We build handling and spot-welding cells for car-body plants, and the loads there have outgrown our present machines.
We need a floor-mounted six-axis industrial robot arm for these cells.

1. Payload: 210 kg at the tool flange, with its centre of gravity up to 200 mm ahead of the tool face and 200 mm off its axis. Valves and hoses add up to 50 kg on the forearm.
2. Reach: 2.7 m from the base axis to the wrist centre, in every direction round the foot, with no dead sector.
3. Speed: at least 100 degrees/s on each of the three main axes and 150 degrees/s on each wrist axis.
4. Repeatability: within ±0.1 mm.
5. Tool interface: ISO 9409-1-160-11-M12.
6. Floor interface: our existing plates take eight M24 screws at (±380, ±285) and (±285, ±380) mm, and locating pins at (±335, ±335) mm. The foot with its connectors must stay within 1,100 x 950 mm.
7. Mass: at most 1,200 kg, for the plants' hoists.
8. Supply: our cabinet stands apart. It has six 400 V servo channels and 24 V. One power connector and one data connector join it to the arm. The arm must hold its position when power fails.
9. Environment: IP65, 5 to 45 °C, weld spatter and dust.
10. Safety: mechanical end stops on the three main axes, to ISO 10218-1.
11. Volume and cost: 1,000 a year, at a works cost of at most €20,000 without the cabinet.
12. Means: we have machining, turning, grinding, sheet-metal, welding, moulding, painting and assembly shops. Outside suppliers offer castings, forgings, extrusions, gear finishing, heat treatment and catalogue drive parts.

**Design reasoning**

**1. What 210 kg asks of each axis**

The payload weighs 210 x 9.81 = 2,060 N. I put the tool face 240 mm from the wrist centre, so the load's centre lies at most √(440² + 200²) = 483 mm from it.

- Wrist axes A4 and A5: 2,060 x 0.483 = 1.0 kNm each.
- A6: 2,060 x 0.2 = 0.41 kNm.
- A3: 2,060 x 1.68 = 3.5 kNm. The wrist, estimated at 80 kg, adds 0.9 and the forearm load 0.1, so 4.5 kNm, plus a little for the forearm itself.
- A2, stretched out: 5.8 from the payload, 0.7 from the forearm load and an estimated 4.7 from the links, so 11.2 kNm.

**2. Where the 2.7 m comes from**

The shoulder stands 350 ahead of the base axis. The link arm is 1,150 long, and the forearm is 1,200 long and set 41 below the elbow. A2 stops 5 degrees above horizontal, so the reach is 350 + 1,150 cos 5° + 1,201 = 2,696 mm. A shoulder on the base axis would need 350 more of link. That costs A2 2,060 x 0.35 = 0.7 kNm from the payload alone.

**3. Holding the arm up without a giant A2 motor**

A 28 Nm motor through 265:1 gives 28 x 265 x 0.85 = 6.3 kNm. Without help, A2 would need a motor 1.8 times as strong. A coil spring could help, but with the force curve needed here it stores about 11.7 kJ. At 255 J/kg that is 46 kg of wire.

I choose a hydropneumatic cylinder, estimated at 30 kg complete. Its 60 bore and 40 rod leave 1,571 mm². Two 0.75 l accumulators are charged with nitrogen to 120 bar, and oil is filled to 135 bar with the link arm upright. Stretched out, the pressure is about 189 bar: 30 kN on a lever of 200 mm gives 5.9 kNm, and A2 holds 5.3. Leaning back at -140 degrees is worse: 9.8 - 4.1 = 5.7 kNm.

**4. A full circle with cables through the middle**

A motor on the A1 axis would be simplest, but it would block the harness. The motor therefore stands beside the axis and drives a hollow 64:1 reducer through 24 and 96 teeth. A tube of 62 bore carries the 43 mm harness. A free loop of 1.7 m takes 185 degrees each way.

A fixed stop would cost (28 + 40) / 298 rad, or 13 degrees, at each end. The stop is therefore a 42 mm pin in an arc guide, which the column's lug pushes 19 degrees either way. A1 gets 370 degrees. A polyurethane ring round the pin takes the hit.

**5. Three wrist motors that don't fit in the wrist**

Each wrist motor has a flange 126 square, and two side by side exceed the 240 nose. Only the A6 motor goes there, on the back of the wrist housing. Those of A4 and A5 stand behind the elbow, where they also offset part of the forearm's weight.

Their shafts span 942 mm. At 150 degrees/s, A5's shaft turns at 5,960 rpm, and a steel tube of 30 x 28 whirls at about 5,600. A carbon-fibre tube of that size whirls at about 9,000 and runs at 7,000 at most.

A5's drive passes through the hollow A4 reducer as a tube, and A6's shaft runs inside that tube. Bevel gears turn both drives round the wrist's corner. Three spur gears in the oval cheek carry A6's drive forward.

**6. Motors and reducers, axis by axis**

All reducers are bought cycloidal units with their own main bearings.

| Axis | Motor | Ratio | Rated | Static need | Speed |
|---|---|---|---|---|---|
| A1 | 28 Nm | 256 | 4.9 kNm | none | 123°/s |
| A2 | 28 Nm | 265 | 6.3 | 5.7 | 115 |
| A3 | 28 Nm | 250 | 4.9 | 4.5 | 112 |
| A4 | 8 Nm | 220 | 1.4 | 1.0 | 179 |
| A5 | 8 Nm | 238 | 1.4 | 1.0 | 172 |
| A6 | 8 Nm | 155 | 0.8 | 0.4 | 219 |

Tilting moments also fit. A1 sees about 11.2 + 730 x 9.81 x 0.35 / 1,000 = 13.7 of 20 kNm, and A5 about 1.1 of 1.5.

Open gears come before the reducers, so their play is divided. On A1, 0.2 mm at radius 120, divided by 64, is 0.08 mm at the tool face.

**7. Iron below, aluminium ahead of the elbow**

Base, column, link arm and wrist neck are ductile iron, which is more than twice as stiff as aluminium. Forearm, wrist housing and swivel housing are A356, because A3 has at most 0.4 kNm to spare.

Welded boxes would need no patterns, but each would need cutting, fitting, welding and stress relief. At 1,000 a year and the cost aim, sand castings win. One pour gives the curved walls, pads and cable ways. This asks for draft, cores that can be supported, and machining stock mainly at the joints. These three aluminium housings go out for T6 treatment, which their threads need.

**8. Oil, dust and cables**

The open gears run in five sealed oil rooms, each with a filler and a drain. A corrugated hose carries the cables past the shoulder, through the link arm and over the elbow. A converter board on the column turns six resolver signals into one data line. Each motor has a spring-applied brake.

**Making it**

- Large housings: sand cast, milled, bored or turned, then painted with the fits masked.
- Spur gears: hobbed with 0.05 mm of stock a flank, case-hardened, and sent out for flank grinding.
- Shafts, pins, sleeves and the cylinder's round parts: turned; the shafts' journals ground.
- The cylinder's manifold and eyes: milled and bored.
- Lids and brackets: laser-cut sheet.
- Bought: motors, reducers, bevel gears, bearings, seals, accumulators, connectors.

**Putting it together and keeping it running**

1. Lay the column foot up. Fit the A1 reducer, centre gear and stop lug, then lower the base on and screw it through its open underside.
2. Turn it upright. Fit the A1 motor and A2 reducer, then the link arm with its counterbalance, then the A2 motor.
3. Add the forearm with its reducer, then the A3 motor.
4. Build the neck, A4 reducer, wrist housing and A6 motor as one unit and bolt it to the nose. Add the swivel housing, its gears and the tool flange.
5. Slide in the long shafts, plug in the A6 motor through the hand hole, and fit the rear motors.
6. Lay the harness, fill the oil rooms, charge the counterbalance and zero each axis at its gauge.

Five motors come off from outside. Those of A2 to A5 take their brakes along, so arm and tool must first be secured against falling and rising: stretched out without load, the links pull A2 down with 4.7 kNm and the counterbalance lifts with 5.9. The A6 motor needs the wrist taken off.

**Check against the brief**

1. Payload: static torque met on A4 to A6, but not shown on A2 and A3: the 0.6 kNm to spare on A2 and less than 0.4 on A3 rest on estimated masses, and cold gas helps A2 less. Both must be worked out from the model's masses; if short, A2 needs a stronger motor and A3 a stronger reducer. The forearm has four M10 threads for the extra load. Dynamic load and life are to be tested.
2. Reach: 2,696 mm, so 2.7 m as rounded and 4 mm short of an exact 2,700. Full circle met, with 370 degrees.
3. Speed: met; the slowest are 112 and 172 degrees/s.
4. Repeatability: to be tested. A1's gear play alone can use 0.08 mm. The reducers' own play must be specified and added.
5. Tool interface: met, with eleven M12 and a 12 mm pin hole on a 160 circle, and a 100 recess.
6. Floor: met, 990 x 830 mm of 1,100 x 950, with holes at the given places. Those for the pins are drawn 9 mm; the pins' diameter is still to be asked.
7. Mass: not shown yet; 1,170 kg by estimate with harness and oil, so 30 to spare. The sleeve and gaiter of point 9 and the stronger stops and shock absorbers of point 10 aren't in it yet and must keep within those 30. The first arm must be weighed, and its iron castings lightened if it is over.
8. Supply: connectors met; brake holding to be tested. The wrist brakes need 1,000 / 220 = 4.5 Nm, which their order must state.
9. IP65: designed in for motors, gear rooms, sockets and converter box. The hollow castings are open, but hold only sheathed cables, sealed plugs and sockets and an earth terminal, which need no further enclosure. Tightness and temperature are to be tested; the counterbalance should reach 272 bar when hot and fast, below its 330 bar rupture disc. Weld spatter is open: the plastic hose and the piston rod are bare, and need a spatter-proof sleeve and a gaiter.
10. End stops: fitted on all three axes, but full-speed stopping is missed. On A1, an overrun of at least 7.5 kJ (4.9 from the payload at 6.8 m/s, the rest from the arm, motor and gears not counted) averages at least 395 kN over 19 mm and peaks higher, while lug, screws and pin yield at about 400. All three must be sized anew to stop the arm without breaking, then type-tested; after such a hit they must be renewed. The A2 and A3 buffers are sized for teaching speed only, so full-speed stopping is missed there. Shock absorbers on stronger stops must replace them, worked out for full speed and load; their stroke may cost range and reach.
11. Volume suits the processes. Cost: not costed, which must be done against the €20,000 before release; sand castings, bought reducers and one motor size for each group of three axes serve it.

Other trade-offs: if the counterbalance loses its gas, A2 exceeds its rated torque. Its brake must then hold 11,200 / 265 = 42 Nm, where 5,700 / 265 = 22 are usual. The three main motors therefore have brakes of 60 Nm, 165 across and 68 long. The cabinet must also see the overload and stop the arm; the buyer has yet to be asked for this. Thick places in the column, forearm and neck castings may hold small voids, so the first ones are to be X-rayed.

The model that follows doesn't have the stronger stops, the shock absorbers, the hose's spatter-proof sleeve and the piston rod's gaiter yet. They must be drawn in and tested before its release.

design.py (build123d, millimetres) builds the pieces and their assembly, and ends with product, the parts list, where each made piece names the folder of its shop programs. Part 1 of 5:

FILE: design.py
"""Six-axis industrial arm, 210 kg at 2.7 m, with a hydropneumatic counterbalance and an in-line wrist."""
import math
from bisect import bisect
from functools import cache
from itertools import accumulate
from typing import NamedTuple

from build123d import *


class Holes(NamedTuple):
    """Equal holes at points of a plane whose z points out of the metal."""
    plane: Plane
    points: list
    d: float
    depth: float
    kind: str = "through"  # or blind, tapped, reamed
    fine: float = 0  # pitch of a fine thread
    counterbore: tuple = ()  # diameter, depth
    countersink: float = 0
    flat: bool = False  # cut by a flat-bottom drill

    @property
    def pitch(self):
        return self.fine or COARSE[self.d]

    @property
    def drill(self):
        return {"tapped": lambda: round(self.d - self.pitch, 2), "reamed": lambda: self.d - (0.25 if self.d > 6 else 0.1)}.get(self.kind, lambda: self.d)()

    @property
    def drill_depth(self):
        return self.depth + (2 * self.pitch if self.kind == "tapped" else 2 if self.kind == "reamed" else 0)

    @property
    def point_depth(self):
        return self.drill_depth + (0 if self.flat else 0.3 * self.drill)

    def places(self, lift=0):
        return [self.plane.location * Pos(x, y, lift) for x, y in self.points]


class Splines(NamedTuple):
    """Involute splines, centred on their flanks. They have the 20 degrees and full depth of the shop's hobs, not the form of DIN 5480"""
    module: float
    teeth: int

    @property
    def tip_r(self):
        return self.module * (self.teeth / 2 + 1)

    @property
    def root_r(self):
        return self.module * (self.teeth / 2 - 1.25)

    @property
    def bore(self):
        return round(self.module * (self.teeth - 1), 2)

    @property
    def d(self):
        """Over the hub's gaps."""
        return self.module * (self.teeth + 2.5)


class Reducer(NamedTuple):
    """A sealed cycloidal reducer; its output face is z = 0 and its input lies toward +z."""
    length: float
    carrier_r: float
    bearing: float  # section of the main bearings
    front_r: float
    flange_r: float
    flange: tuple  # from, to
    rear_r: float
    spigot_r: float
    case_bolts: tuple  # size, points
    carrier_bolts: tuple
    input_r: float
    ratio: float
    rated: float  # N m
    tilting: float  # N m that its main bearings carry
    plugs: tuple  # angles of its oil filler and drain
    kg: tuple  # case, carrier, one disc, one bearing, input


class Motor(NamedTuple):
    """A servo motor; its flange face is z = 0 and its shaft points to -z."""
    square: float
    length: float
    cap: float  # length of the resolver cap
    flange: float
    spigot_d: float
    bolt_circle: float
    bolt: int
    shaft_d: float
    shaft: float
    key: tuple  # or its splines
    torque: float  # N m; 2.5 times as much at peak
    rpm: float
    kg: float
    core: tuple  # outside and bore of the stator's laminations
    winding: tuple  # from, to; its heads stand 14 beyond the core
    brake: float = 40  # length of the brake


def polar(r, angle, centre=(0, 0)):
    return centre[0] + r * math.cos(math.radians(angle)), centre[1] + r * math.sin(math.radians(angle))


def ring(r, count, start=0):
    return [polar(r, start + 360 * k / count) for k in range(count)]


def corners(x, y):
    return [(x, y), (-x, y), (-x, -y), (x, -y)]


def face(origin, normal):
    """A plane that looks along normal; its x is the piece's x, or the piece's z on an end face."""
    return Plane(origin, x_dir=(0, 0, 1) if abs(normal[0]) == 1 else (1, 0, 0), z_dir=normal)


def radial(r, angle, z):
    """A plane on a cylinder about Z, looking out."""
    return Plane(Rot(0, 0, angle) * face((r, 0, z), (1, 0, 0)).location)


def groove(r, floor, z, width):
    """The corners of a turned groove that starts at z."""
    return [(r, z), (floor, z), (floor, z + width), (r, z + width)]


def oil_port(plane, depth):
    return Holes(plane, [(0, 0)], 16, depth, "tapped", 1.5)


def gauge_hole(plane, depth):
    return Holes(plane, [(0, 0)], 12, depth, "tapped", 1)


def notch(plane):
    return Holes(plane, [(0, 0)], 6, 0.6, "blind")


def reducer_plugs(r, out=None):
    """The planes of a reducer's two plugs, on its flange or further out."""
    return [radial(out or r.flange_r, angle, sum(r.flange) / 2) for angle in r.plugs]


def plug_ways(plane, r, out):
    """Holes in a housing, through which a reducer's plugs are reached."""
    return [Holes(Plane(plane.location * at.location), [(0, 0)], 13, out - r.flange_r - 1) for at in reducer_plugs(r, out)]


FRONT, BACK, LEFT, RIGHT, UP, DOWN = (1, 0, 0), (-1, 0, 0), (0, 1, 0), (0, -1, 0), (0, 0, 1), (0, 0, -1)
CENTRE = [(0, 0)]

# ---- Standards
COARSE = {3: 0.5, 4: 0.7, 5: 0.8, 6: 1, 8: 1.25, 10: 1.5, 12: 1.75, 16: 2, 20: 2.5}
CAP_HEAD = {3: (5.5, 2.5), 4: (7, 3), 5: (8.5, 4), 6: (10, 5), 8: (13, 6), 10: (16, 8), 12: (18, 10), 16: (24, 14), 20: (30, 17)}  # ISO 4762: head, key
CLEAR = {3: 3.4, 4: 4.5, 5: 5.5, 6: 6.6, 8: 9, 10: 11, 12: 13.5, 16: 17.5, 20: 22}  # ISO 273, medium
SINK = {6: 11, 8: 15, 10: 18, 12: 20, 16: 26, 20: 33}
SHAFT_CLIP = {15: (1, 14.3, 1.1), 20: (1.2, 19, 1.3), 30: (1.5, 28.6, 1.6), 45: (1.75, 42.5, 1.85)}  # DIN 471: ring, groove diameter and width
BORE_CLIP = {32: (1.2, 33.7, 1.3), 47: (1.75, 49.5, 1.85)}  # DIN 472
CLIP_LUGS = {15: (3.6, 2.2, 1.7, 3.3), 20: (4, 2.6, 2, 3.6), 30: (5, 3.5, 2, 4.2), 45: (6.7, 4.7, 2.5, 5.6), 32: (5.4, 3.2, 2.5, 6.6), 47: (6.4, 4.4, 2.5, 7.3)}  # lug, back, plier hole, gap
KEY_5, KEY_10 = (5, 5, 3, 2.3), (10, 8, 5, 3.3)  # DIN 6885: width, height, depth in shaft and in hub
KEY_LENGTH = 14
DOWEL_OVER = 0.012  # on the diameter of a dowel, m6
DIAMOND_OVER, DIAMOND_UNDER = 0.026, 0.01  # on that of a diamond pin's shank, s6, which must not turn in its H7 hole; off that of its head, g6
DIAMOND_LAND = {6: 1.5, 8: 2}  # width of that head's two lands
W17, W30, W45 = Splines(0.6, 26), Splines(0.8, 35), Splines(0.8, 54)
SPLINE_PLAY, RUN_OUT = 0.03, 12  # off a tooth that slides; room for the hob
LEAD = 0.5  # lead-in chamfer
PILOT_PLAY = 0.02  # off the diameter of every spigot, h6; its seat is H7
PRESS = 0.03  # on the diameter of a pressed shaft
SNUG = 0.02  # on the diameter of a drawn cup or a bush, and on a pressed spline's tooth; off the bore of a small gear, and off a tight bearing seat
SHIM = 0.5  # behind each mitre gear; picked from 0.1 to 1, by gauging its seat, to give the mounting distance marked on the gear
SPIGOT = 4  # height of every spigot; its recess is 1 deeper
CORD, CORD_GROOVE = 2, (2.7, 1.5)  # the O-ring round a spigot; width and depth of its groove

# ---- Axes
SHOULDER_OUT, SHOULDER_UP, LINK, DROP, FOREARM, HAND = 350, 675, 1150, 41, 1200, 240
POSE = {"A1": 153, "A2": -140, "A3": 123, "A4": -45, "A5": 60, "A6": 0}  # A1 counts from the side opposite the connectors
LIMITS = {"A1": (-185, 185), "A2": (-140, -5), "A3": (-120, 155), "A4": (-350, 350), "A5": (-125, 125), "A6": (-350, 350)}
SPEEDS = {"A1": 123, "A2": 115, "A3": 112, "A4": 179, "A5": 172, "A6": 219}

# ---- Motors and reducers, their insides
MAIN_MOTOR = Motor(190, 262, 34, 16, 180, 215, 12, 32, 58, KEY_10, 28, 5500, 28, (170, 120), (24, 140), 68)  # its torque asks 14 kPa of an air gap 120 across and 88 long
WRIST_MOTOR = Motor(126, 232, 14, 12, 110, 130, 8, 19, 40, W17, 8, 7000, 10, (100, 60), (30, 126))
WRIST_BOLTS = ring(109, 12, 15)
REDUCERS = {
    "A1": Reducer(138, 180, 20, 212, 245, (43, 126), 210, 100, (16, ring(228, 18, 10)), (16, ring(145, 12, 15)), 45, 64, 4900, 20000, (80, 140), (39.1, 74.9, 14.5, 2.6, 4.3)),
    "A2": Reducer(145, 144, 20, 172, 198, (45, 85), 172, 50, (12, ring(184, 16, 11.25)), (20, ring(74, 12, 15)), 26, 265, 7000, 14000, (247.5, 67.5), (19.6, 45.5, 9.6, 2.1, 2.5)),
    "A3": Reducer(125, 120, 17, 145, 174, (6, 40), 145, 50, (10, ring(160, 16, 11.25)), (16, ring(72, 12, 15)), 26, 250, 4900, 9000, (270, 90), (14.7, 26.5, 5.3, 1.3, 4.2)),
    "A4": Reducer(84, 82, 12, 100, 119, (35, 72), 97, 36, (10, WRIST_BOLTS), (10, ring(80, 12, 15)), 26, 60, 1400, 2500, (0, 180), (5.5, 9.3, 1.7, 0.6, 1.1)),
    "A5": Reducer(70, 74, 9, 90, 108, (40, 60), 88, 36, (8, ring(99, 12, 15)), (12, ring(59, 12, 195)[2:-2]), 26, 65, 1400, 1500, (270, 90), (3.6, 5.2, 1.0, 0.2, 1.2)),
    "A6": Reducer(62, 68, 8, 84, 105, (16, 44), 82, 25, (8, ring(94, 12, 15)), (10, ring(39, 10, 18)), 14, 155, 800, 1100, (0, 180), (4.1, 4.6, 0.8, 0.2, 0.4)),
}
RING_PINS, END_PLATE = 40, 3.5
A4_SHOULDER_R, A4_POST_R = 88, 68  # the A4 carrier widens outside its bearings
A1, A2, A3, A4, A5, A6 = REDUCERS.values()

# ---- Base
BASE_HALF, BASE_CUT, BASE_PLATE, BASE_RELIEF, BASE_TOP, BASE_WALL, BASE_DECK = 415, 300, 32, 12, 225, 12, 40
BASE_NECK_R, FOOT_EDGES, FOOT_RISE = 208, (220, 240), 3  # the four feet stand proud of the plate
PYRAMID = ((BASE_PLATE - 2, (225, 405), (365, 265)), (178, (105, 245), (235, 115)))  # height, two corners of a quarter
WINDOW_Z, WINDOW = 128, (124, 70)
TOWER_TOP, TOWER_WALL = 317, 10
TOWER = ((BASE_PLATE - 2, [(215, -200), (400, -200), (575, -50), (575, 235), (215, 235)]), (TOWER_TOP, [(252, -142), (353, -142), (458, -52), (458, 215), (252, 215)]))
PLINTH = [(300, -190), (400, -190), (555, -58), (555, 225), (300, 225)]
STOP_WAY = (341, 222, 294)  # the lug's way under the tower's roof: radius, from, to
STOP_X, STOP_D, STOP_SWING, STOP_AT = 298, 42, 19, 14  # trailing stop: radius of its guide, diameter, degrees each way, where it lies
STOP_GUIDE, STOP_FOOT = STOP_D + 0.4, STOP_WAY[1] - 10  # the guide goes through the roof and into the floor of the way: width, bottom
STOP_BUFFER = (STOP_D - 0.5, 80, STOP_WAY[2] - STOP_WAY[1] - 4)  # drawn free: it is stretched over the stop
FLOOR_BOLTS = Holes(face((0, 0, BASE_PLATE), UP), corners(380, 285), 25, BASE_PLATE)  # M24
FLOOR_PINS = Holes(face((0, 0, BASE_PLATE), UP), corners(335, 335), 9, BASE_PLATE)
BASE_HOISTS = Holes(FLOOR_BOLTS.plane, corners(285, 380), 27, BASE_PLATE + 5, "tapped", 2)  # the other four M24 pass through threads for hoist rings
A1_FACE = face((0, 0, BASE_TOP), UP)
BASE_BOLTS = Holes(face((0, 0, BASE_TOP - BASE_DECK), DOWN), A1.carrier_bolts[1], CLEAR[16], BASE_DECK)
CABLE_TUBE, TUBE_SEAT = (70, 62, 262), BASE_TOP - 26  # outside, inside, length
LUG_T, LUG_R, LUG_HALF_ANGLE, LUG_NOSE = 23, (213, 252), 34, (298, 27, 56)  # nose: centre, radius, width
LUG_WEB, LUG_CREST = [(240, 62), (258, 40), (278, 26), (294, 24)], 11  # half of the gusset that carries the nose, and its height over the seat
LID_BOLTS = Holes(face((0, 0, TOWER_TOP), UP), [(268, -126), (346, -126), (441, -44), (441, 198), (346, 198), (268, 198)], 6, 12, "tapped")
LID_T = 3
PANEL_SLOPE = math.degrees(math.atan2(TOWER[0][1][2][0] - TOWER[1][1][2][0], TOWER_TOP - TOWER[0][0]))
PANEL_FACE = Plane(Pos(TOWER[1][1][2][0], 85, TOWER_TOP) * Rot(0, 90 - PANEL_SLOPE, 0) * Pos(140, 0, 0))
PANEL, PANEL_T, PANEL_WINDOW = (150, 210), 4, (100, 160)
PANEL_BOLTS = Holes(PANEL_FACE, corners(63, 93), 6, 14, "tapped")
MOTOR_SOCKET_AT, DATA_SOCKET_AT, MOTOR_SOCKET_D, DATA_SOCKET_D = (0, -30), (0, 52), 76, 25
EARTH_BOLT = Holes(face((365, 150, BASE_PLATE + TOWER_WALL), UP), CENTRE, 8, 14, "tapped")
BUNDLE_D, BRANCH_D = 43, 38  # the harness up to the column, and in the forearm
CLAMP_BOLTS = [(-44, 0), (44, 0)]
TRUNK_BOLTS = Holes(Plane((366, 45, BASE_PLATE + TOWER_WALL), LEFT, UP), CLAMP_BOLTS, 8, 18, "tapped")  # the clamp from which the harness loops round the base

# ---- Column; its origin is on the floor
COLUMN_FOOT = BASE_TOP + A1.flange[1]
DOME = [(A1.flange_r, 388), (215, 428), (120, 459), (0, 468)]
GEAR_ROOM = [(200, 396), (180, 420), (122, 441), (0, 441)]
SPINE = [(-500, 562, 650, -176, 22, 3.5), (-448, 512, 678, -188, 35, 4), (-320, 436, 670, -160, 50, 4.5), (-244, 396, 672, -135, 54, 4.5),
         (-94, 376, 694, -85, 41, 4.5), (27, 376, 728, -54, 38, 4.5), (120, 376, 800, -52, 48, 4.5), (250, 380, 850, -52, 70, 4.5),
         (350, 414, 860, -52, 72, 4.5), (440, 468, 800, -50, 70, 4), (495, 528, 745, -46, 62, 4)]
COLUMN_WALL = 12
DRUM_R, DRUM_Y = 218, (-55, 92)
A2_Y, A2_MOTOR_Y = -100, 78
A1_MODULE, A1_TEETH, A1_GEAR_Z, A1_GEAR_W = 2.5, (24, 96), 405, 30
A1_MOTOR_FACE = face((0, A1_MODULE * sum(A1_TEETH) / 2, 472), UP)
A1_PADS, A1_LAND = [(0, 130, 204, 240), (-100, 80, 90, 132)], (0, 157, 208, 192)  # x, y, length, width: two pads, and what is faced of them
A2_FACE = face((SHOULDER_OUT, A2_Y, SHOULDER_UP), LEFT)
A2_MOTOR_FACE, A2_LAND_R = A2_FACE.offset(A2_MOTOR_Y - A2_Y), 128
BALANCER_Y, PIVOT, PIVOT_BOSS_R, PIN_D, PIN_LENGTH = -240, (-448, 605), 60, 40, 130
PIN_CORE = PIN_D - 4
EYE_BEARING, EYE_W, FORK_W = (PIN_D, 68, 38), 37, 44  # NNF 5008
EYE_SEAT = EYE_BEARING[1] - SNUG  # M6; with the k6 journal it takes 0.033 at most of the C3 clearance of 0.045 to 0.07
ROD_PIN_HEAD, FORK_BOSS_R = 46, 26  # the rod pin's head holds the inner ring against a faced boss on the fork's inner cheek, in line with the pivot's
PIVOT_FACE = face((PIVOT[0], BALANCER_Y + EYE_BEARING[2] / 2, PIVOT[1]), RIGHT)
PIVOT_DEPTH = PIN_LENGTH - EYE_BEARING[2]
COLUMN_WINDOW, WINDOW_R = face((-188, 58, 565), LEFT), 42  # the harness comes out here
HOSE_D, HOSE_GRIP = 54, 53
NOTCH_FACE = Plane(Pos(-368, -60, 462) * Rot(0, 210, 0))
BRACKET_FACE = face((-45, -A1.flange_r - 3, 376), RIGHT)
RDC_FACE = face((-350, 60, 585), LEFT)
COLUMN_BOLTS = Holes(face((0, 0, COLUMN_FOOT), DOWN), A1.case_bolts[1], 16, 30, "tapped")
DRUM_BOLTS = Holes(face((SHOULDER_OUT, A2_Y + A2.flange[1], SHOULDER_UP), RIGHT), A2.case_bolts[1], 12, 26, "tapped")
NOTCH_BOLTS = Holes(NOTCH_FACE, CLAMP_BOLTS, 8, 16, "tapped")
BRACKET_BOLTS = Holes(BRACKET_FACE, [(-28, 8), (28, 8)], 8, 16, "tapped")
RDC_BOLTS = Holes(RDC_FACE, corners(40, 22), 6, 12, "tapped")
COLUMN_PORTS = [oil_port(face((-118, 90, A1_MOTOR_FACE.origin.Z), UP), 48), oil_port(radial(A1.flange_r, 60, 374), 48)]  # filler, drain
DRUM_WAYS = plug_ways(A2_FACE, A2, DRUM_R + 16)
LEDGE_X, LEDGE_HALF, LEDGE_Z = 236, 32, (394, 425)  # the ledge that carries the rear buffer
REAR_BUFFER = Holes(Plane(Pos(LEDGE_X, -155, LEDGE_Z[1] - 0.9) * Rot(1, 0, 0)), CENTRE, 10, 17, "tapped")  # under the link arm's ear
EAR_RELIEF, EAR_RELIEF_Y = [(172, 472), (216, 442), (274, 442), (302, 472)], (-130, -96)  # the ear dips into the stop beside that buffer as it squeezes it
LIFTING_LUG, HOIST_PAD = [(150, 770), (92, 850), (112, 888), (210, 888), (262, 846)], 682
COLUMN_HOISTS = [Holes(face(at, UP), CENTRE, 20, 32, "tapped") for at in ((150, 0, LIFTING_LUG[2][1]), (PIVOT[0] + 2, -8, HOIST_PAD))]  # for hoist rings of 2 t, each side of the folded robot's centre of gravity

# ---- Link arm; x runs from A2 to A3 and z points to the rear
ARM_PARTING, ARM_WALL = -200, 11.5
ARM_ROWS = [(-225, -214, 250, -350, -96, (3.6, 6)), (-60, -216, 272, -362, -96, (3.6, 6)), (10, -215, 264, -366, -98, (3.6, 6)), (120, -204, 212, -372, -122, (3.6, 6)),
            (240, -187, 170, -377, -150, (3.6, 5)), (420, -158, 141, -381, -166, (3.6, 5)), (610, -135, 127, -380, -170, (3.6, 5)), (770, -129, 126, -374, -170, (3.6, 5)),
            (920, -137, 134, -361, -167, (3.6, 6)), (1030, -152, 151, -344, -165, (3.6, 7)), (1110, -162, 162, -318, -165, (3.6, 7)),
            (1180, -168, 168, -278, -165, (4, 7)), (1250, -170, 170, -238, -165, (4, 7)), (1330, -170, 170, -218, -165, (4, 7))]
HUB_R, HUB_Y, SKIRT_R, ELBOW_R = 205, -58, 178, 165
EAR, EAR_R, EAR_Y = (-5, 205), 57, -315
EAR_HOLLOW = [(-42, 183), (55, 174), (135, 115), (150, 150), (62, 216), (-30, 226)]
SCOOP_RIM = [(-240, -154), (-150, -162), (-70, -192), (-10, -255), (40, -330), (100, -410)]  # x, y
SHOULDER_BOWL = [(-142, 0, 0, 158), (-200, -10, 0, 170), (-300, -62, -14, 176), (-410, -118, -26, 200)]  # y, centre x, z, radius
ELBOW_BOWL = [(-199, LINK, 0, 120), (-260, LINK - 2, 0, 125), (-380, LINK - 22, 0, 134)]
SHOULDER_PORT, ELBOW_PORT, PORT_R = -255, -262, 42  # y of the hose's holes
PORT_MOUTHS = [face((112, SHOULDER_PORT, 0), BACK), face((LINK - 118, ELBOW_PORT, 0), FRONT)]  # each is a collar that stands into its bowl
ELBOW_BOSSES, HUB_LUG = [(LINK - 117, way * 62) for way in (1, -1)], [(-152, -118), (-150, -166), (-104, -164)]
ARM_CREASE = [(40, -0.85), (200, -0.71), (360, -0.64), (540, -0.6), (730, -0.61), (870, -0.67), (1000, -0.78), (1130, -0.9)]  # x, share of the half height
ARM_BLEND = [(130, 0.8), (175, 0.8), (220, 0.8), (270, 0.8), (420, 0.79), (580, 0.78), (740, 0.78), (880, 0.8), (1000, 0.84), (1130, 0.9)]  # the fainter line along its rear edge
FIN, FIN_Y = [(-12, -190), (-12, -282), (12, -282), (150, -170), (60, -150)], (-126, -74)
ELBOW_STOP, ELBOW_STOP_Y = [(LINK - 186, -16), (LINK - 244, -20), (LINK - 232, 76), (LINK - 177, 58)], -124  # meets the forearm's buffers
FLUTE, ARM_PADS = (320, 830, 26, 5), [(205, 36, 136, -379), (885, 36, 96, -368)]  # from, to, half width, depth; x, length, width, y
A3_Y = -160
HUB_FACE, HEAD_FACE = face((0, A2_Y, 0), LEFT), face((LINK, A3_Y, 0), LEFT)
HUB_BOLTS = Holes(HUB_FACE, A2.carrier_bolts[1], 20, 29, "tapped")
HEAD_BOLTS = Holes(HEAD_FACE, A3.carrier_bolts[1], 16, 27, "tapped")
EAR_FACE = Plane(face((EAR[0], EAR_Y, EAR[1]), RIGHT).location * Rot(0, 0, -25))
FORK_FACE = EAR_FACE.offset(EAR_Y - PIVOT_FACE.origin.Y)
OUTER_CHEEK, FORK_DEPTH = BALANCER_Y - FORK_W / 2 - EAR_Y, EAR_Y + PIN_LENGTH - PIVOT_FACE.origin.Y
KEEPER, KEEPER_RECESS = (88, 30, 5), (92, ROD_PIN_HEAD + 4)
KEEPER_BOLTS = Holes(EAR_FACE, [(-32, 0), (32, 0)], 8, 16, "tapped")
FIN_BUFFER = Holes(face((FIN[0][0], -100, -245), BACK), CENTRE, 10, 16, "tapped")

# ---- Forearm; x runs along A4, from under A3
FOREARM_BACK, NOSE_X, NOSE_R, FOREARM_WALL = -198, 770, 120, 11
FOREARM_ROWS = [(FOREARM_BACK, -170, 190, -100, 100, 5), (-100, -165, 200, -108, 108, 4.5), (0, -158, 206, -110, 110, 4), (145, -144, 185, -110, 110, 3.2),
                (235, -131, 160, -112, 112, 2.7), (350, -117, 138, -113, 113, 2.3), (530, -111, 122, -114, 114, 2.1), (700, -NOSE_R, NOSE_R, -NOSE_R, NOSE_R, 2),
                (NOSE_X + 2, -NOSE_R, NOSE_R, -NOSE_R, NOSE_R, 2)]
BACK_WALL, NOSE_WALL, NOSE_BORE_R = 22, 36, 98
FOREARM_CREASE = [(250, -0.33), (310, -0.5), (380, -0.67), (450, -0.83), (500, -0.92)]  # x, share of the half height
WRIST_MODULE, WRIST_TEETH = 2, (18, 66)
SHAFT_Z = WRIST_MODULE * sum(WRIST_TEETH) / 2
A3_FACE = face((0, A3_Y, DROP), LEFT)
A3_SEAT = face((0, A3_Y + A3.flange[1], DROP), RIGHT)
A3_MOTOR_FACE, A3_LAND_R = face((0, 122, DROP), LEFT), 130
REAR_FACES = [face((FOREARM_BACK, 0, z), BACK) for z in (SHAFT_Z, -SHAFT_Z)]
NOSE_FACE = face((NOSE_X, 0, 0), FRONT)
LONG_BOLTS, SHORT_BOLTS = [p for k, p in enumerate(WRIST_BOLTS) if k % 3 != 1], WRIST_BOLTS[1::3]
ELBOW_BOLTS = Holes(A3_SEAT, A3.case_bolts[1], 10, 24, "tapped")
NOSE_BOLTS = Holes(NOSE_FACE, LONG_BOLTS, 10, 24, "tapped")
DOWEL_ANGLE = 90
NOSE_DOWEL = Holes(NOSE_FACE, ring(109, 1, DOWEL_ANGLE), 8, 12, "reamed")  # its diamond pin puts the pinions on their motors' axes
RIB_R, RIB_ANGLES, RIB_Y, BUFFER_D = (188, 242), (-11, 29), -156, 50
RIB_BUFFERS = [Holes(Plane(Pos(0, -139, DROP) * Rot(0, -a, 0) * Pos(sum(RIB_R) / 2, 0, 0) * Rot(turn, 0, 0)).offset(0.5), CENTRE, 10, 16, "tapped") for a, turn in zip(RIB_ANGLES, (180, 0))]
INLET_FACE, INLET_HOLE_R = face((354, -46, 148), UP), 33
INLET_BOLTS = Holes(INLET_FACE, [(33, -34), (33, 34)], 6, 15, "tapped")
FOREARM_WINDOW = face((440, 118, -10), LEFT)  # the cables of three motors come out here
HATCH_FACE, HATCH, HAND_HOLE = face((600, A3_MOTOR_FACE.origin.Y, 0), LEFT), (184, 124, 12), (156, 92, 24)  # a hand reaches the A6 motor's plugs here: length, width, corner
HATCH_BOLTS = Holes(HATCH_FACE, [*corners(78, 51), (0, 54), (0, -54)], 5, 10, "tapped")
GUARD, HANGER_XS, HANGER_W, HANGER_R = (40, 36), (262, 500), 12, (23, 33)  # a tube keeps the cables off the upper drive shaft; two cast hangers carry it
CLIP_BOLTS, CLIP_TAB, CLIP_AT = Holes(face((0, 114, -88), LEFT), [(150, 0), (-84, 0)], 6, 13, "tapped"), 2, (0, 30, 18)  # clips for the A4 and A5 leads
LOAD_PADS = [(-172, 0, 218), (212, 30, 205)]  # for the supplementary load
LOAD_BOLTS = [Holes(face(at, UP), [(0, -28), (0, 28)], 10, 18, "tapped") for at in LOAD_PADS]

# ---- Wrist housing and gear ring, along the forearm's x
WRIST_BACK, WRIST_FLOOR, WRIST_SEAM, A4_X = NOSE_X - SPIGOT, 833, 853, 965
A4_FACE = face((A4_X, 0, 0), BACK)
A6_MOTOR_FACE = face((WRIST_BACK, 0, 0), BACK)
RING_END = A4_X - A4.flange[1]
WHEEL_X, WHEEL_W = {"A4": 860, "A5": 836}, 16
PINION_END, PINION_SEAT, PINION_CLIP, LOBE_R = 732, 780, 827, 24  # its two bearings lie between seat and circlip
PINION_AT = [(SHAFT_Z, 0), (-SHAFT_Z, 0)]
CROSS_PIN, HUB_ON, HUB_SPIGOT = 6, 26, 26  # a hub goes so far onto its splined shaft, and so far into the drive shaft
FUNNEL, END_ROOM, END_FLOAT = 5, 2, 0.5  # the mouth by which a hub finds its shaft; room behind the A6 motor's shaft; float at each end of a drive shaft, which grows as the forearm warms
COUPLING, SHAFT_HUB = (32, 46, 37), (32, 38, HUB_ON + END_FLOAT + CROSS_PIN / 2)  # diameter, length, place of the cross pin
DRIVE_SHAFT = (30, 28)  # a carbon-fibre tube: it whirls at 9000 rpm, and runs at 7000 at most
HUB_ENDS = (FOREARM_BACK + WRIST_MOTOR.shaft - HUB_ON, PINION_END + HUB_ON)

# ---- Wrist neck and swivel housing; their origin is the wrist centre
NECK_BACK, NECK_FLANGE, NECK_COLLAR_R = A4_X - FOREARM, 19, 65
NECK_ROWS = [(-222, -62, 62, -62, 62, 2), (-170, -56, 56, -63, 52, 2.5), (-125, -51, 51, -65, 44, 3.2), (-60, -48, 48, -67, 43, 3.6), (0, -48, 48, -67, 43, 3.6)]
NECK_HEAD_R, NECK_Y, NECK_PLATE_R, NECK_PLATE = 50, (-70, 45), 88, 18
NECK_BORE, NECK_CORE = 72, 66
A5_FACE = face((0, NECK_Y[1], 0), LEFT)
NECK_BOLTS = Holes(face((NECK_BACK + NECK_FLANGE, 0, 0), FRONT), A4.carrier_bolts[1], CLEAR[10], NECK_FLANGE)
PLATE_BOLTS = Holes(A5_FACE, A5.carrier_bolts[1], 12, NECK_PLATE + 4, "tapped")
NECK_PLUG = (-184, 60)  # x and height of the two bosses
NECK_PORTS = [oil_port(face((NECK_PLUG[0], 0, way * NECK_PLUG[1]), (0, 0, way)), 29) for way in (1, -1)]
CHEEK_R, CHEEK_Y, OVAL_Y = 120, (NECK_Y[1] + 2, NECK_Y[1] + A5.flange[1]), (-140, NECK_Y[0] - 2)
A6_X = 214
SWIVEL_END = A6_X - A6.flange[1]
SWIVEL_ROWS = [(10, -116, 116, -102, 102, 7), (60, -110, 110, -102, 102, 5), (110, -102, 102, -102, 102, 2.8), (150, -101, 101, -101, 101, 2)]
WEDGE = [(66, 0), (76, 16), (108, 62), (144, 106), (144, 140)]  # the web, cut back so that the neck swings past
CROSS_MODULE, CROSS_TEETH, CROSS_GEAR_Y = 2, 28, (-134, -118)
CROSS_STEP = CROSS_MODULE * CROSS_TEETH
OVAL = [(-92, 0), (-68, 50), (0, 80), (78, 68), (135, 59), (163, 30), (166, 0)]
OVAL_POINTS = [(x, side * z) for x, z in ((-64, 37), (3, 66), (78, 55), (146, 34)) for side in (1, -1)]
OVAL_FACE, POCKET_Y, POCKET_R, COVER_T = face((0, OVAL_Y[0], 0), RIGHT), -104, 41, 10
OVAL_GASKET, COVER_GAP = 1, 0.85  # free, squeezed
POCKET_FLOOR = face((0, POCKET_Y, 0), RIGHT)
SLEEVE_D, SLEEVE_FLANGE, SLEEVE_NOSE = 56, (80, 6), -33
SLEEVE_POINTS, SLEEVE_SEATS = ring(35, 2, 90), (34, 46)  # the screws pass the cross gear's teeth
OVAL_BOLTS = Holes(OVAL_FACE, OVAL_POINTS, 6, 15, "tapped")
SLEEVE_BOLTS = Holes(POCKET_FLOOR, [(x + at, y) for at in (0, 2 * CROSS_STEP) for x, y in SLEEVE_POINTS], 5, 12, "tapped")
IDLER_SEAT = Holes(POCKET_FLOOR, [(CROSS_STEP, 0)], 12, 20, "reamed")
CHEEK_BOLTS = Holes(A5_FACE.offset(A5.flange[0]), A5.case_bolts[1], 8, 20, "tapped")
A6_FACE = face((A6_X, 0, 0), BACK)
SWIVEL_BOLTS = Holes(face((SWIVEL_END, 0, 0), FRONT), A6.case_bolts[1], 8, 18, "tapped")
WEB_SLOPE = math.degrees(math.atan2(WEDGE[3][1] - WEDGE[2][1], WEDGE[3][0] - WEDGE[2][0]))
WEB_PORT, OVAL_PORT = Pos(WEDGE[2][0], 0, WEDGE[2][1]) * Rot(0, -WEB_SLOPE, 0) * Pos(10, 0, 0), Pos(30, 0, 79)
SWIVEL_PORTS = [oil_port(Plane(Pos(0, y, 0) * Rot(turn, 0, 0) * at), depth) for y, at, depth in ((0, WEB_PORT, 16), (-122, OVAL_PORT, 42)) for turn in (0, 180)]  # fillers and drains
CHEEK_WAYS = plug_ways(A5_FACE, A5, CHEEK_R)
LARGE_MITRE, SMALL_MITRE = (2.5, 24, 11, W30, 44, 68), (2, 20, 8, 15, 24, 35)  # module, teeth, face, bore, hub, apex to back
LARGE_SEAT, SMALL_SEAT = LARGE_MITRE[5] + SHIM, SMALL_MITRE[5] + SHIM
AXK1528, CHEEK_SEAL, CHEEK_SEAT = (15, 28, 4), (50, NECK_BORE, 8), 20  # a thrust bearing with its two washers; the seat holds bearing and seal
TUBE_ENDS = (WHEEL_X["A5"] - 5 - FOREARM, -SMALL_SEAT - AXK1528[2])
TOE = 13  # from the apex to the end of a shaft that carries a small mitre gear
TOOL_R, TOOL_WAIST, TOOL_RECESS = 100, 94, (100, 8)  # ISO 9409-1-160-11-M12
TOOL_FACE = face((0, 0, HAND - A6_X), UP)
TOOL_HOLES = [Holes(TOOL_FACE, ring(80, 12)[1:], 12, HAND - A6_X + 4, "tapped"), Holes(TOOL_FACE, ring(80, 1), 12, 14, "reamed"),
              Holes(TOOL_FACE.offset(-TOOL_RECESS[1]), A6.carrier_bolts[1], CLEAR[10], HAND - A6_X - TOOL_RECESS[1], counterbore=(SINK[10], 10))]

# ---- Mastering: at these angles each axis's gauge cartridge stands over a conical notch in the other link, whose bottom the probe finds
MASTERING = {"A1": 60, "A2": -135, "A3": 10, "A4": 0, "A5": 0, "A6": 0}
GAUGE_REACH, GAUGE_LIFT, GAUGE_COLLAR, GAUGE_SPOT = 30, 33, 7, 20  # from its seat to its nose, and to the notch; height of its collar; its spot face
GAUGE_D, GAUGE_FLATS, SHORT_REACH = 18, 16, 10  # its collar, and the hexagon on it; the cartridge of A4 is short, so that the tool swings past it
PROBE_THREAD = (14, 1, GAUGE_COLLAR + 2, 15)  # diameter, pitch, from, to
A1_GAUGE_R, A1_NOTCH_Z = 266, 334
A1_GAUGE, A1_NOTCH = gauge_hole(face((*polar(A1_GAUGE_R, 180 - MASTERING["A1"]), A1_NOTCH_Z + GAUGE_LIFT), UP), 17), notch(face((0, 0, A1_NOTCH_Z), UP))
NOTCH_PIN_SEAT = Holes(face((A1_GAUGE_R, 0, TOWER_TOP), UP), CENTRE, 12, 15, "reamed")
A2_NOTCH = notch(face((20, FIN_Y[1], -234), LEFT))
A2_GAUGE = gauge_hole(face((Pos(SHOULDER_OUT, GAUGE_LIFT, SHOULDER_UP) * Rot(0, MASTERING["A2"], 0) * A2_NOTCH.plane.location).position, LEFT), 17)
A3_GAUGE_R, A3_GAUGE_Y = 185, -194
A3_GAUGE = gauge_hole(face((LINK + A3_GAUGE_R, A3_GAUGE_Y, 0), RIGHT), 26)
A3_NOTCH = notch(face((Pos(0, A3_GAUGE_Y + GAUGE_LIFT, DROP) * Rot(0, -MASTERING["A3"], 0) * Pos(A3_GAUGE_R, 0, 0)).position, RIGHT))
A5_NOTCH = notch(face((-134, 43, 0), LEFT))
A5_GAUGE = gauge_hole(A5_NOTCH.plane.offset(GAUGE_LIFT), 20)
HOLDER_W, HOLDER_T, HOLDER_FOOT, HOLDER_NOSE = 28, 13, 18, 10  # width, thickness, half its foot's length, and its length beyond the cartridge
HOLDER_POINTS, HOLDER_PINS = corners(11, 7)[::2], corners(11, 7)[1::2]  # two screws, and crosswise a dowel and a diamond pin
HOLDER_PIN_LINE = math.degrees(math.atan2(*HOLDER_PINS[0][::-1]))
HOLDER_DOWEL, A6_GAUGE_ANGLE = (6, 16), 45  # the holder of A6 stands in the lee of the oval cheek
A4_NOTCH, A6_NOTCH = notch(face((NECK_BACK + 5, A4.front_r, 0), LEFT)), notch(radial(TOOL_WAIST, A6_GAUGE_ANGLE, -8))  # that of A6 is in the skirt: its holder ends 24 behind the tool's face
HOLDER_Y, CRANK_REACH, HOLDER_REACH = 117, 97, 60  # the flat for the cranked holder of A4; from the foot to the cartridge, at A4 and at A6
CRANK_SEAT = A4.front_r + GAUGE_LIFT - GAUGE_REACH + SHORT_REACH - HOLDER_Y
RING_HOLDER = Holes(radial(HOLDER_Y, -90, FOREARM + A4_NOTCH.plane.origin.X - CRANK_REACH), HOLDER_POINTS, 6, 14, "tapped")
SWIVEL_HOLDER = RING_HOLDER._replace(plane=Plane(face((0, 0, 0), FRONT).location * radial(TOOL_WAIST + GAUGE_LIFT - HOLDER_T, A6_GAUGE_ANGLE, A6_X + A6_NOTCH.plane.origin.Z - HOLDER_REACH).location))
RING_DOWELS, SWIVEL_DOWELS = (Holes(seat.plane, HOLDER_PINS, HOLDER_DOWEL[0], 10, "reamed") for seat in (RING_HOLDER, SWIVEL_HOLDER))

# ---- Counterbalance; x runs from its pivot to the rod
# Two accumulators of 0.75 l hold nitrogen at 120 bar; oil is filled to 135 bar with the link arm upright. Stretched out, the rod has drawn 226 and
# pushed 0.35 l into them. As a real gas the nitrogen then stands at 189 bar (272 after a fast stroke at 55 degrees; the rupture disc opens at 330),
# and 30 kN on a lever of 200 carry 5.9 of the 10 kN m that links and payload ask of A2.
BARREL_D, BARREL_BORE, BARREL_X, ROD_D = 70, 60, (84, 443), 40
STUD, BARREL_THREAD = 27, 1.5  # M27x2; pitch of the barrel's threads
REAR_EYE, ROD_EYE = (58, 76, 60), (48, 80, 46)  # radius, length and width of the shank
MANIFOLD_X, MANIFOLD, BARREL_NECK = 385, (50, 44, 99), 72  # length, width, half height
BARREL_COLLAR = (80, 26)  # diameter, length; the gland clamps the manifold against it
PORT_Z, SPLAY = 72, 20
ACCUMULATOR = (112, 152)
GLAND_D, GLAND_END = 84, 490
ROD_LENGTH, PISTON_W = 375, 32

# ---- Converter box
BOX, BOX_WALL = (190, 130, 56), 6
BOARD, BOSS_Z, STANDOFF = (160, 84, 1.6), BOX_WALL + 4, 10
BOARD_Z = BOSS_Z + STANDOFF
BOX_GASKET, LID_GAP = 1.5, 1  # foam, squeezed down to four washers
BOARD_POINTS, HEADER_Y = corners(75, 37), 24
BOX_LID_POINTS = corners(BOX[0] / 2 - 9, BOX[1] / 2 - 9)
GLAND_XS, GLAND_Z = [22 * k for k in range(-3, 4)], 34

# ---- Hose clamps
CLAMP_W, CLAMP_WALL, CLAMP_EAR, CLAMP_HALF, CLAMP_RISE = 20, 6, 12, 52, 53
BRACKET_T, BRACKET_CORNER, BRACKET = 4, 40, (90, 118, 35)  # width, reach, height


# ==== Features that many pieces share

def section(x, z0, z1, y0, y1, near, far, mid):
    """A full, rounded outline across X, highest at y = mid, with draft toward both sides."""
    z, half, edges = (z0 + z1) / 2, (z1 - z0) / 2, []
    for wide, power in ((y0 - mid, near), (y1 - mid, far)):
        lean = math.tan(math.radians(2)) * abs(wide) * min(power - 2, 1)
        turns = [k * math.pi / 400 for k in range(401)]
        rise = [abs(math.sin(t)) ** (2 / power) if 0 < k < 400 else 0 for k, t in enumerate(turns)]
        fine = [Vector(x, mid + wide * r, z + (half - lean * r) * math.copysign(abs(math.cos(t)) ** (2 / power), math.cos(t))) for t, r in zip(turns, rise)]
        run = [0, *accumulate((b - a).length for a, b in zip(fine, fine[1:]))]
        spots = [(bisect(run, s := run[-1] * k / 14) - 1, s) for k in range(1, 14)]
        points = [fine[0], *(fine[i] + (fine[i + 1] - fine[i]) * ((s - run[i]) / (run[i + 1] - run[i])) for i, s in spots), fine[-1]]
        ways = [Vector(0, way * wide, -lean).normalized() * (run[-1] / 14) for way in (1, -1)]
        edges.append(Edge.make_spline(points, ways, parameters=list(range(15)), scale=False))
    return Wire(edges)


def row_at(rows, x):
    """The row at x, on curves that pass through the given rows and never overshoot them."""
    flat = [(*r[:5], *(r[5] if isinstance(r[5], tuple) else (r[5], r[5]))) for r in rows]
    rates = [[(v - u) / (b[0] - a[0]) for u, v in zip(a, b)] for a, b in zip(flat, flat[1:])]
    slopes = [rates[0], *([2 * p * q / (p + q) if p * q > 0 else 0 for p, q in zip(a, b)] for a, b in zip(rates, rates[1:])), rates[-1]]
    k = min(max(bisect([r[0] for r in flat], x) - 1, 0), len(flat) - 2)
    h = flat[k + 1][0] - flat[k][0]
    t = (x - flat[k][0]) / h
    return [(1 + 2 * t) * (1 - t) ** 2 * a + t * (1 - t) ** 2 * h * p + t * t * (3 - 2 * t) * b + t * t * (t - 1) * h * q
            for a, b, p, q in zip(flat[k], flat[k + 1], slopes[k], slopes[k + 1])]


def body(rows, wall=0, span=None, mid=0):
    """A smooth solid through rows (x, z0, z1, y0, y1, fullness); with a wall, the room inside it."""
    start, end = span or (rows[0][0], rows[-1][0])
    count = max(round((end - start) / 50), 6)
    laid = [row_at(rows, start + (end - start) * k / count) for k in range(count + 1)]
    return Solid.make_loft([section(x, z0 + wall, z1 - wall, y0 + wall, y1 - wall, near, far, mid) for x, z0, z1, y0, y1, near, far in laid])


def crease(rows, stations, half, mid=0, depth=1.5):
    """What is cut for a shallow line along the -Y side of a body; it fades at both ends."""
    def skin(x, share):
        _, z0, z1, y0, _, power, _ = row_at(rows, x)
        rise = (1 - abs(share) ** power) ** (1 / power)
        lean = math.tan(math.radians(2)) * (mid - y0) * min(power - 2, 1)
        return Vector(x, mid + (y0 - mid) * rise, (z0 + z1) / 2 + ((z1 - z0) / 2 - lean * rise) * share)

    wedges = []
    for k, (x, share) in enumerate(stations):
        along = (skin(x, share + 0.01) - skin(x, share - 0.01)).normalized()
        out = Vector(FRONT).cross(along)
        root = skin(x, share) - out * (depth if 0 < k < len(stations) - 1 else -0.4)
        wedges.append(Wire.make_polygon([root, *(root + (out * depth + along * way * half) * 2.5 for way in (1, -1))]))
    return Solid.make_loft(wedges)


def side(y):
    """The plane at y for side views: its x and y are the piece's x and z, and it looks along -Y."""
    return Plane.XZ.offset(-y)


def outline(plane, points, radius=0):
    with BuildSketch(plane) as sketch:
        with BuildLine():
            Polyline(*points, close=True)
        make_face()
        if radius:
            fillet(sketch.vertices(), radius)
    return sketch.sketch


def chamfered(profile):
    """A profile of (r, z) corners; a third number breaks that corner by so much."""
    points = []
    for before, here, after in zip(profile[-1:] + profile[:-1], profile, profile[1:] + profile[:1]):
        if len(here) == 2:
            points.append(here)
            continue
        for other in (before, after):
            share = here[2] / math.dist(here[:2], other[:2])
            points.append((here[0] + (other[0] - here[0]) * share, here[1] + (other[1] - here[1]) * share))
    return points


def turned(profile, plane=Plane.XY):
    """A profile of (r, z) corners revolved about the plane's z."""
    with BuildPart() as part:
        revolve(outline(Plane(plane.origin, plane.x_dir, -plane.y_dir), chamfered(profile)), Axis(plane.origin, plane.z_dir))
    return part.part


def rod(plane, r, start, end, end_r=None):
    """A cylinder, or a cone, along the plane's z."""
    if end_r is None:
        return Solid.make_cylinder(r, abs(end - start), plane.offset(min(start, end)))
    return turned([(0, start), (r, start), (end_r, end), (0, end)], plane)


def bore(plane, *steps):
    """A stepped bore (diameter, depth) under the plane, with a lead-in at each step."""
    profile, top = [(0, 1), (steps[0][0] / 2 + LEAD, 1)], 0
    for d, depth in steps:
        r = d / 2
        profile += [(r + LEAD, -top), (r, -top - LEAD), (r, -depth)]
        top = depth
    return turned(profile + [(0, -top)], plane)


def pad(plane, length, width, depth, radius=8, draft=3):
    """A cast pad whose top is the plane; it widens down into the wall."""
    grow = depth * math.tan(math.radians(draft))
    with BuildPart() as part:
        for down, more in ((0, 0), (depth, grow)):
            with BuildSketch(plane.offset(-down)):
                RectangleRounded(length + 2 * more, width + 2 * more, radius + more)
        loft(ruled=True)
    return part.part


def ridge(at, length, width, half):
    """A cast block across the parting z = 0."""
    upper, lower = (pad(face(at + Vector(way) * half, way), length, width, half, 2) for way in (UP, DOWN))
    return upper + lower


def drill(*patterns):
    """Cuts the holes from the part that is being built; threads are plain, at their major diameter."""
    tools = []
    for h in patterns:
        profile = [(0, 0.5), (h.d / 2, 0.5)]
        if h.counterbore:
            profile = [(0, 0.5), (h.counterbore[0] / 2, 0.5), (h.counterbore[0] / 2, -h.counterbore[1]), (h.d / 2, -h.counterbore[1])]
        if h.countersink:
            profile = [(0, 0.5), (h.countersink / 2 + 0.5, 0.5), (h.d / 2, (h.d - h.countersink) / 2)]
        if h.kind == "through":
            profile += [(h.d / 2, -h.depth - 0.5), (0, -h.depth - 0.5)]
        else:
            profile += [(h.d / 2, -h.depth), (h.drill / 2, -h.depth)] * (h.drill < h.d)
            profile += [(h.drill / 2, -h.drill_depth), (0, -h.point_depth)]
        hole = turned(profile)
        tools += [hole.moved(place) for place in h.places()]
    add(tools, mode=Mode.SUBTRACT)


def motor_screw(plane, motor):
    """Its length; A3 is the one main motor that is screwed to aluminium."""
    return 35 if plane is A3_MOTOR_FACE else 30 if motor is MAIN_MOTOR else 25


def motor_bolts(plane, motor):
    return Holes(plane, ring(motor.bolt_circle / 2, 4, 45), motor.bolt, motor_screw(plane, motor) - motor.flange + 3, "tapped")


# ==== Base

def pyramid(inset=0, low=None, high=None):
    """The base's eight-sided body between two heights."""
    (z0, *foot), (z1, *top) = PYRAMID
    levels = []
    for z in (z0 if low is None else low, high or z1):
        share = (z - z0) / (z1 - z0)
        (ax, ay), (bx, by) = [[u + (v - u) * share for u, v in zip(p, q)] for p, q in zip(foot, top)]
        ax, ay, bx, by = ax - 0.4 * inset, ay - inset, bx - inset, by - 0.4 * inset
        levels.append(outline(Plane.XY.offset(z), [(bx, by), (ax, ay), (-ax, ay), (-bx, by), (-bx, -by), (-ax, -ay), (ax, -ay), (bx, -by)], 24))
    with BuildPart() as part:
        loft(levels, ruled=True)
    return part.part


def base_bulge(wall=0):
    """The swelling at the front that gives the harness room to twist."""
    return Pos(-190, 0, 0) * dome([(208 - wall, 40), (180 - wall, 98 - wall / 2), (100 - wall, 150 - wall), (0, 166 - wall)], 28 - wall / 4)


@cache
def base_outside():
    with BuildPart() as base:
        with BuildSketch():
            plate = Rectangle(2 * BASE_HALF, 2 * BASE_HALF)
            chamfer(plate.vertices(), BASE_HALF - BASE_CUT)
            Polygon(*PLINTH, align=None)
        extrude(amount=BASE_PLATE, taper=2)
        with BuildSketch(Plane.XY.offset(BASE_PLATE - FOOT_RISE)):
            Rectangle(2 * FOOT_EDGES[0], 900)
            Rectangle(450, 2 * FOOT_EDGES[1], align=(Align.MAX, Align.CENTER))
        extrude(amount=FOOT_RISE + 1, taper=-20, mode=Mode.SUBTRACT)
        add([pyramid(low=BASE_PLATE - FOOT_RISE - 1), base_bulge()])
        add(turned([(0, 170), (230, 170), (230, 179), (BASE_NECK_R + 2, 200), (BASE_NECK_R, BASE_TOP), (0, BASE_TOP)]))
        loft([outline(Plane.XY.offset(z), points, 12) for z, points in TOWER], ruled=True)
    return base.part


def stop_way(wall=0):
    r, low, high = STOP_WAY
    return turned([(BASE_NECK_R + 6, low - 2 * wall), (r + wall, low - 2 * wall, 4), (r + wall, high + 3 * wall, 4), (BASE_NECK_R + 6, high + 3 * wall)])


def base_windows(reach=400):
    with BuildPart() as windows:
        for angle in (45, 135, 225, 315):
            with BuildSketch(Plane((*polar(150, angle), WINDOW_Z), x_dir=(*polar(1, angle + 90), 0), z_dir=(*polar(1, angle), 0))):
                RectangleRounded(*WINDOW, 12)
            extrude(amount=reach - 150)
    return windows.part

@cache
def base_room():
    with BuildPart() as room:
        levels = []
        for z, points in TOWER:
            with BuildSketch(Plane.XY.offset(z + 1), mode=Mode.PRIVATE) as level:
                Polygon(*points, align=None)
                offset(amount=-TOWER_WALL - 1)
                fillet(level.vertices(), 8)
            levels.append(level.sketch)
        loft(levels, ruled=True)
        add([stop_way(TOWER_WALL), rod(Plane.XY, 700, 0, BASE_PLATE + TOWER_WALL)], mode=Mode.SUBTRACT)
        add([rod(Plane(place), 6, -40, 2, 14) for place in LID_BOLTS.places()[1:5]], mode=Mode.SUBTRACT)
        add([pyramid(1.4 * BASE_WALL, BASE_PLATE - 4, 164), base_bulge(BASE_WALL + 1)])
        add(turned([(0, -8), (185, -8), (185, BASE_RELIEF + 9), (320, BASE_RELIEF + 9), (320, BASE_PLATE), (205, 160), (190, BASE_TOP - BASE_DECK), (0, BASE_TOP - BASE_DECK)]))
        add(rod(Plane.XY, CABLE_TUBE[1] / 2, 150, BASE_TOP + 10))
        with BuildSketch(PANEL_FACE.offset(2)):
            RectangleRounded(*PANEL_WINDOW, 12)
        extrude(amount=-30)
    return room.part


def base_relief():
    """Between its four feet the plate stands clear of the floor."""
    with BuildPart() as relief:
        with BuildSketch(Plane.XY.offset(BASE_RELIEF)):
            Rectangle(1200, 2 * FOOT_EDGES[1])
            Rectangle(2 * FOOT_EDGES[0], 900)
        extrude(amount=-20)
    return relief.part


def stop_guide():
    with BuildSketch(Plane.XY.offset(TOWER_TOP)) as guide:
        SlotArc(Edge.make_three_point_arc(*(polar(STOP_X, angle) for angle in (-STOP_SWING, 0, STOP_SWING))), STOP_GUIDE)
    return guide.sketch


def make_base():
    with BuildPart() as base:
        add(base_outside())
        for room in (base_room(), stop_way(), base_windows(), base_relief()):
            add(room, mode=Mode.SUBTRACT)
        add(bore(A1_FACE, (2 * A1.spigot_r, SPIGOT + 1), (CABLE_TUBE[0], BASE_TOP - TUBE_SEAT)), mode=Mode.SUBTRACT)
        extrude(stop_guide(), amount=TOWER_TOP - STOP_FOOT, dir=DOWN, mode=Mode.SUBTRACT)
        drill(FLOOR_BOLTS, BASE_HOISTS, FLOOR_PINS, BASE_BOLTS, LID_BOLTS, PANEL_BOLTS, EARTH_BOLT, NOTCH_PIN_SEAT, TRUNK_BOLTS)
    return base.part


# ==== Column

def dome(points, foot):
    with BuildPart() as part:
        with BuildSketch(Plane.XZ.rotated((0, 0, 20))):
            with BuildLine():
                Spline(*points, tangents=((-0.03, 1), (-1, 0)))
                Polyline(points[-1], (0, foot), (points[0][0] + 1, foot), points[0])
            make_face()
        revolve(axis=Axis.Z)
    return part.part


def lobe(points, radius, start, ends, edge):
    """A cast web, drafted from one y to each of its ends, with rounded corners and edges."""
    with BuildPart() as part:
        for end in ends:
            plane = face((0, start, 0), LEFT if end > start else RIGHT)
            extrude(outline(plane, [(x, z * plane.y_dir.Z) for x, z in points], radius), amount=abs(end - start), taper=1)
            fillet(part.faces().sort_by(Axis(plane.origin, plane.z_dir))[-1].edges(), edge)
    return part.part


DRUM_AXIS = face((SHOULDER_OUT, 0, SHOULDER_UP), LEFT)


@cache
def column_outside():
    with BuildPart() as drum:
        add(turned([(0, DRUM_Y[0]), (DRUM_R - 2, DRUM_Y[0]), (DRUM_R, 0), (DRUM_R - 4, DRUM_Y[1]), (150, DRUM_Y[1]), (140, A2_MOTOR_Y - 3), (0, A2_MOTOR_Y - 3)], DRUM_AXIS))
        rims = [e for e in drum.edges().filter_by(GeomType.CIRCLE).sort_by(Axis.Y) if e.radius > 200]
        fillet(rims[-1], 55)
    with BuildPart() as column:
        add(dome(DOME, COLUMN_FOOT))
        add(body(SPINE))
        add(drum.part)
        add(turned([(0, 440), (50, 440), (50, 506), (30, 545), (0, 545)]))  # the wall round the cable tube's mouth
        add(rod(A2_MOTOR_FACE, A2_LAND_R + 2, -6, 0, A2_LAND_R))
        add(rod(PIVOT_FACE, PIVOT_BOSS_R + 12, PIVOT_FACE.origin.Y, 0, PIVOT_BOSS_R - 4))
        add(rod(face((PIVOT[0], 0, PIVOT[1]), LEFT), PIVOT_BOSS_R + 12, 0, 26, PIVOT_BOSS_R))
        add(lobe([(90, 400), (235, 382), (312, 402), (312, 456), (90, 456)], 13, 0, (-128, 12), 9))  # the stop for the link arm's buffer
        add(lobe(EAR_RELIEF, 8, EAR_RELIEF_Y[0], EAR_RELIEF_Y[1:], 4), mode=Mode.SUBTRACT)
        add(lobe([(LEDGE_X + way * LEDGE_HALF, z) for way in (1, -1) for z in LEDGE_Z[::way]], 6, -100, (-184,), 4))  # carries the rear buffer
        add(rod(COLUMN_WINDOW, WINDOW_R + 12, -24, 0, WINDOW_R + 9))
        add(lobe(LIFTING_LUG, 24, 0, (-24, 24), 5))
        add([pad(face((x, y, A1_MOTOR_FACE.origin.Z), UP), length, width, 96, 28, 1) for x, y, length, width in A1_PADS])
        add(pad(BRACKET_FACE, 96, 42, 40))
        add(pad(NOTCH_FACE, 106, 120, 40))
        add(pad(RDC_FACE, 110, 74, 30))
        add(pad(face(A1_GAUGE.plane.origin + Vector(0, 14, -6), LEFT), 30, 13, 60, 4, 1.2))
        x, y, z = A2_GAUGE.plane.origin
        add(lobe([(x - 52, z - 6), (x + 19, z + 23), (x + 4, z - 52)], 15, y - 6, (DRUM_Y[0] + 1, y + 1), 3))  # carries the A2 gauge cartridge, whose collar and cap stand free
        add(lobe([(PIVOT[0] - 26, 640), (PIVOT[0] + 70, 640), (PIVOT[0] + 70, 668), (PIVOT[0] + 30, HOIST_PAD), (PIVOT[0] - 24, HOIST_PAD)], 5, 0, (-64, 20), 3))
    return column.part


@cache
def column_rooms():
    """The gear chamber with the hollow spine, the room in the drum, and the hollow of the pivot's boss."""
    with BuildPart() as spine:
        add(body(SPINE, COLUMN_WALL, (-430, 385)))
        add(rod(PIVOT_FACE, PIVOT_BOSS_R - 4, -300, 0), mode=Mode.SUBTRACT)
        add(dome([(r + 2 * (r > 0), z + 2) for r, z in DOME], COLUMN_FOOT), mode=Mode.SUBTRACT)
        add(rod(DRUM_AXIS, DRUM_R - 6, -100, 100), mode=Mode.SUBTRACT)
        add(rod(face(NOTCH_FACE.origin, LEFT), 58, -200, 200), mode=Mode.SUBTRACT)
        add(dome(GEAR_ROOM, COLUMN_FOOT - 5))
        add([rod(Plane.XY, 41, 430, 500), rod(Plane((0, 0, 421), z_dir=(*polar(1, -20), 0)), 15, 160, 285)])
        add(rod(A1_MOTOR_FACE, MAIN_MOTOR.spigot_d / 2 - 4, -72, 5))
        add(rod(COLUMN_WINDOW, WINDOW_R, -58, 12))
    seat, r = A2_Y + A2.flange[1], A2.rear_r
    drum = turned([(0, DRUM_Y[0] - 5), (A2.flange_r + 4, DRUM_Y[0] - 5), (A2.flange_r + 3, seat - 3), (r - 3, seat - 3), (r - 3, seat + 16), (r + 4, seat + 36),
                   (r + 16, seat + 42), (r + 12, 54, 8), (MAIN_MOTOR.spigot_d / 2 - 3, 50), (MAIN_MOTOR.spigot_d / 2 - 3, DRUM_Y[1]), (0, DRUM_Y[1])], DRUM_AXIS)
    boss = turned([(0, 5), (PIN_CORE / 2, 5), (PIN_CORE / 2, -PIVOT_DEPTH - 6), (42, -PIVOT_DEPTH - 12, 6), (42, -270), (0, -270)], PIVOT_FACE)
    return spine.part, drum, boss


def hose_notch():
    return rod(face(NOTCH_FACE.origin, LEFT), HOSE_GRIP / 2, -140, 140)


def make_column():
    with BuildPart() as column:
        add(column_outside())
        for room in (*column_rooms(), hose_notch()):
            add(room, mode=Mode.SUBTRACT)
        add(rod(DRUM_BOLTS.plane, A2.flange_r + 1, 0, 10), mode=Mode.SUBTRACT)
        add([bore(COLUMN_BOLTS.plane, (2 * A1.rear_r, 14)), bore(DRUM_BOLTS.plane, (2 * A2.rear_r, 30)), bore(A2_MOTOR_FACE, (MAIN_MOTOR.spigot_d, 30)),
             bore(A1_MOTOR_FACE, (MAIN_MOTOR.spigot_d, SPIGOT + 1)), bore(PIVOT_FACE, (PIN_D, PIVOT_DEPTH))], mode=Mode.SUBTRACT)
        add(rod(Plane.XY, 45, 430, GEAR_ROOM[-1][1] + 12), mode=Mode.SUBTRACT)  # seat of the cable tube's seal
        add([rod(gauge.plane, GAUGE_SPOT / 2, 0, 50) for gauge in (A1_GAUGE, A2_GAUGE)], mode=Mode.SUBTRACT)
        drill(COLUMN_BOLTS, DRUM_BOLTS, motor_bolts(A1_MOTOR_FACE, MAIN_MOTOR), motor_bolts(A2_MOTOR_FACE, MAIN_MOTOR), NOTCH_BOLTS, BRACKET_BOLTS, RDC_BOLTS, REAR_BUFFER,
              *COLUMN_PORTS, *DRUM_WAYS, A1_GAUGE, A2_GAUGE, *COLUMN_HOISTS)
    return column.part


# ==== Link arm

def bowl(levels, wall=0):
    with BuildPart() as part:
        for k, (y, x, z, r) in enumerate(levels):
            with BuildSketch(face((x, y + 4 * wall * (k == 0), z), RIGHT)):
                Circle(r + wall)
        loft()
        if not wall:
            fillet(part.faces().sort_by(Axis.Y)[-1].edges(), 10)
    return part.part


def flute():
    """The long, shallow hollow in the outer face."""
    start, end, half, depth = FLUTE
    with BuildPart() as part:
        for k in range(7):
            x = start + (end - start) * k / 6
            with BuildSketch(face((x, row_at(ARM_ROWS, x)[3] - 20 - 2 + (depth + 2) * math.sin(math.pi * k / 6), 0), FRONT)):
                Ellipse(1.5 * half, 20)
        loft()
    return part.part
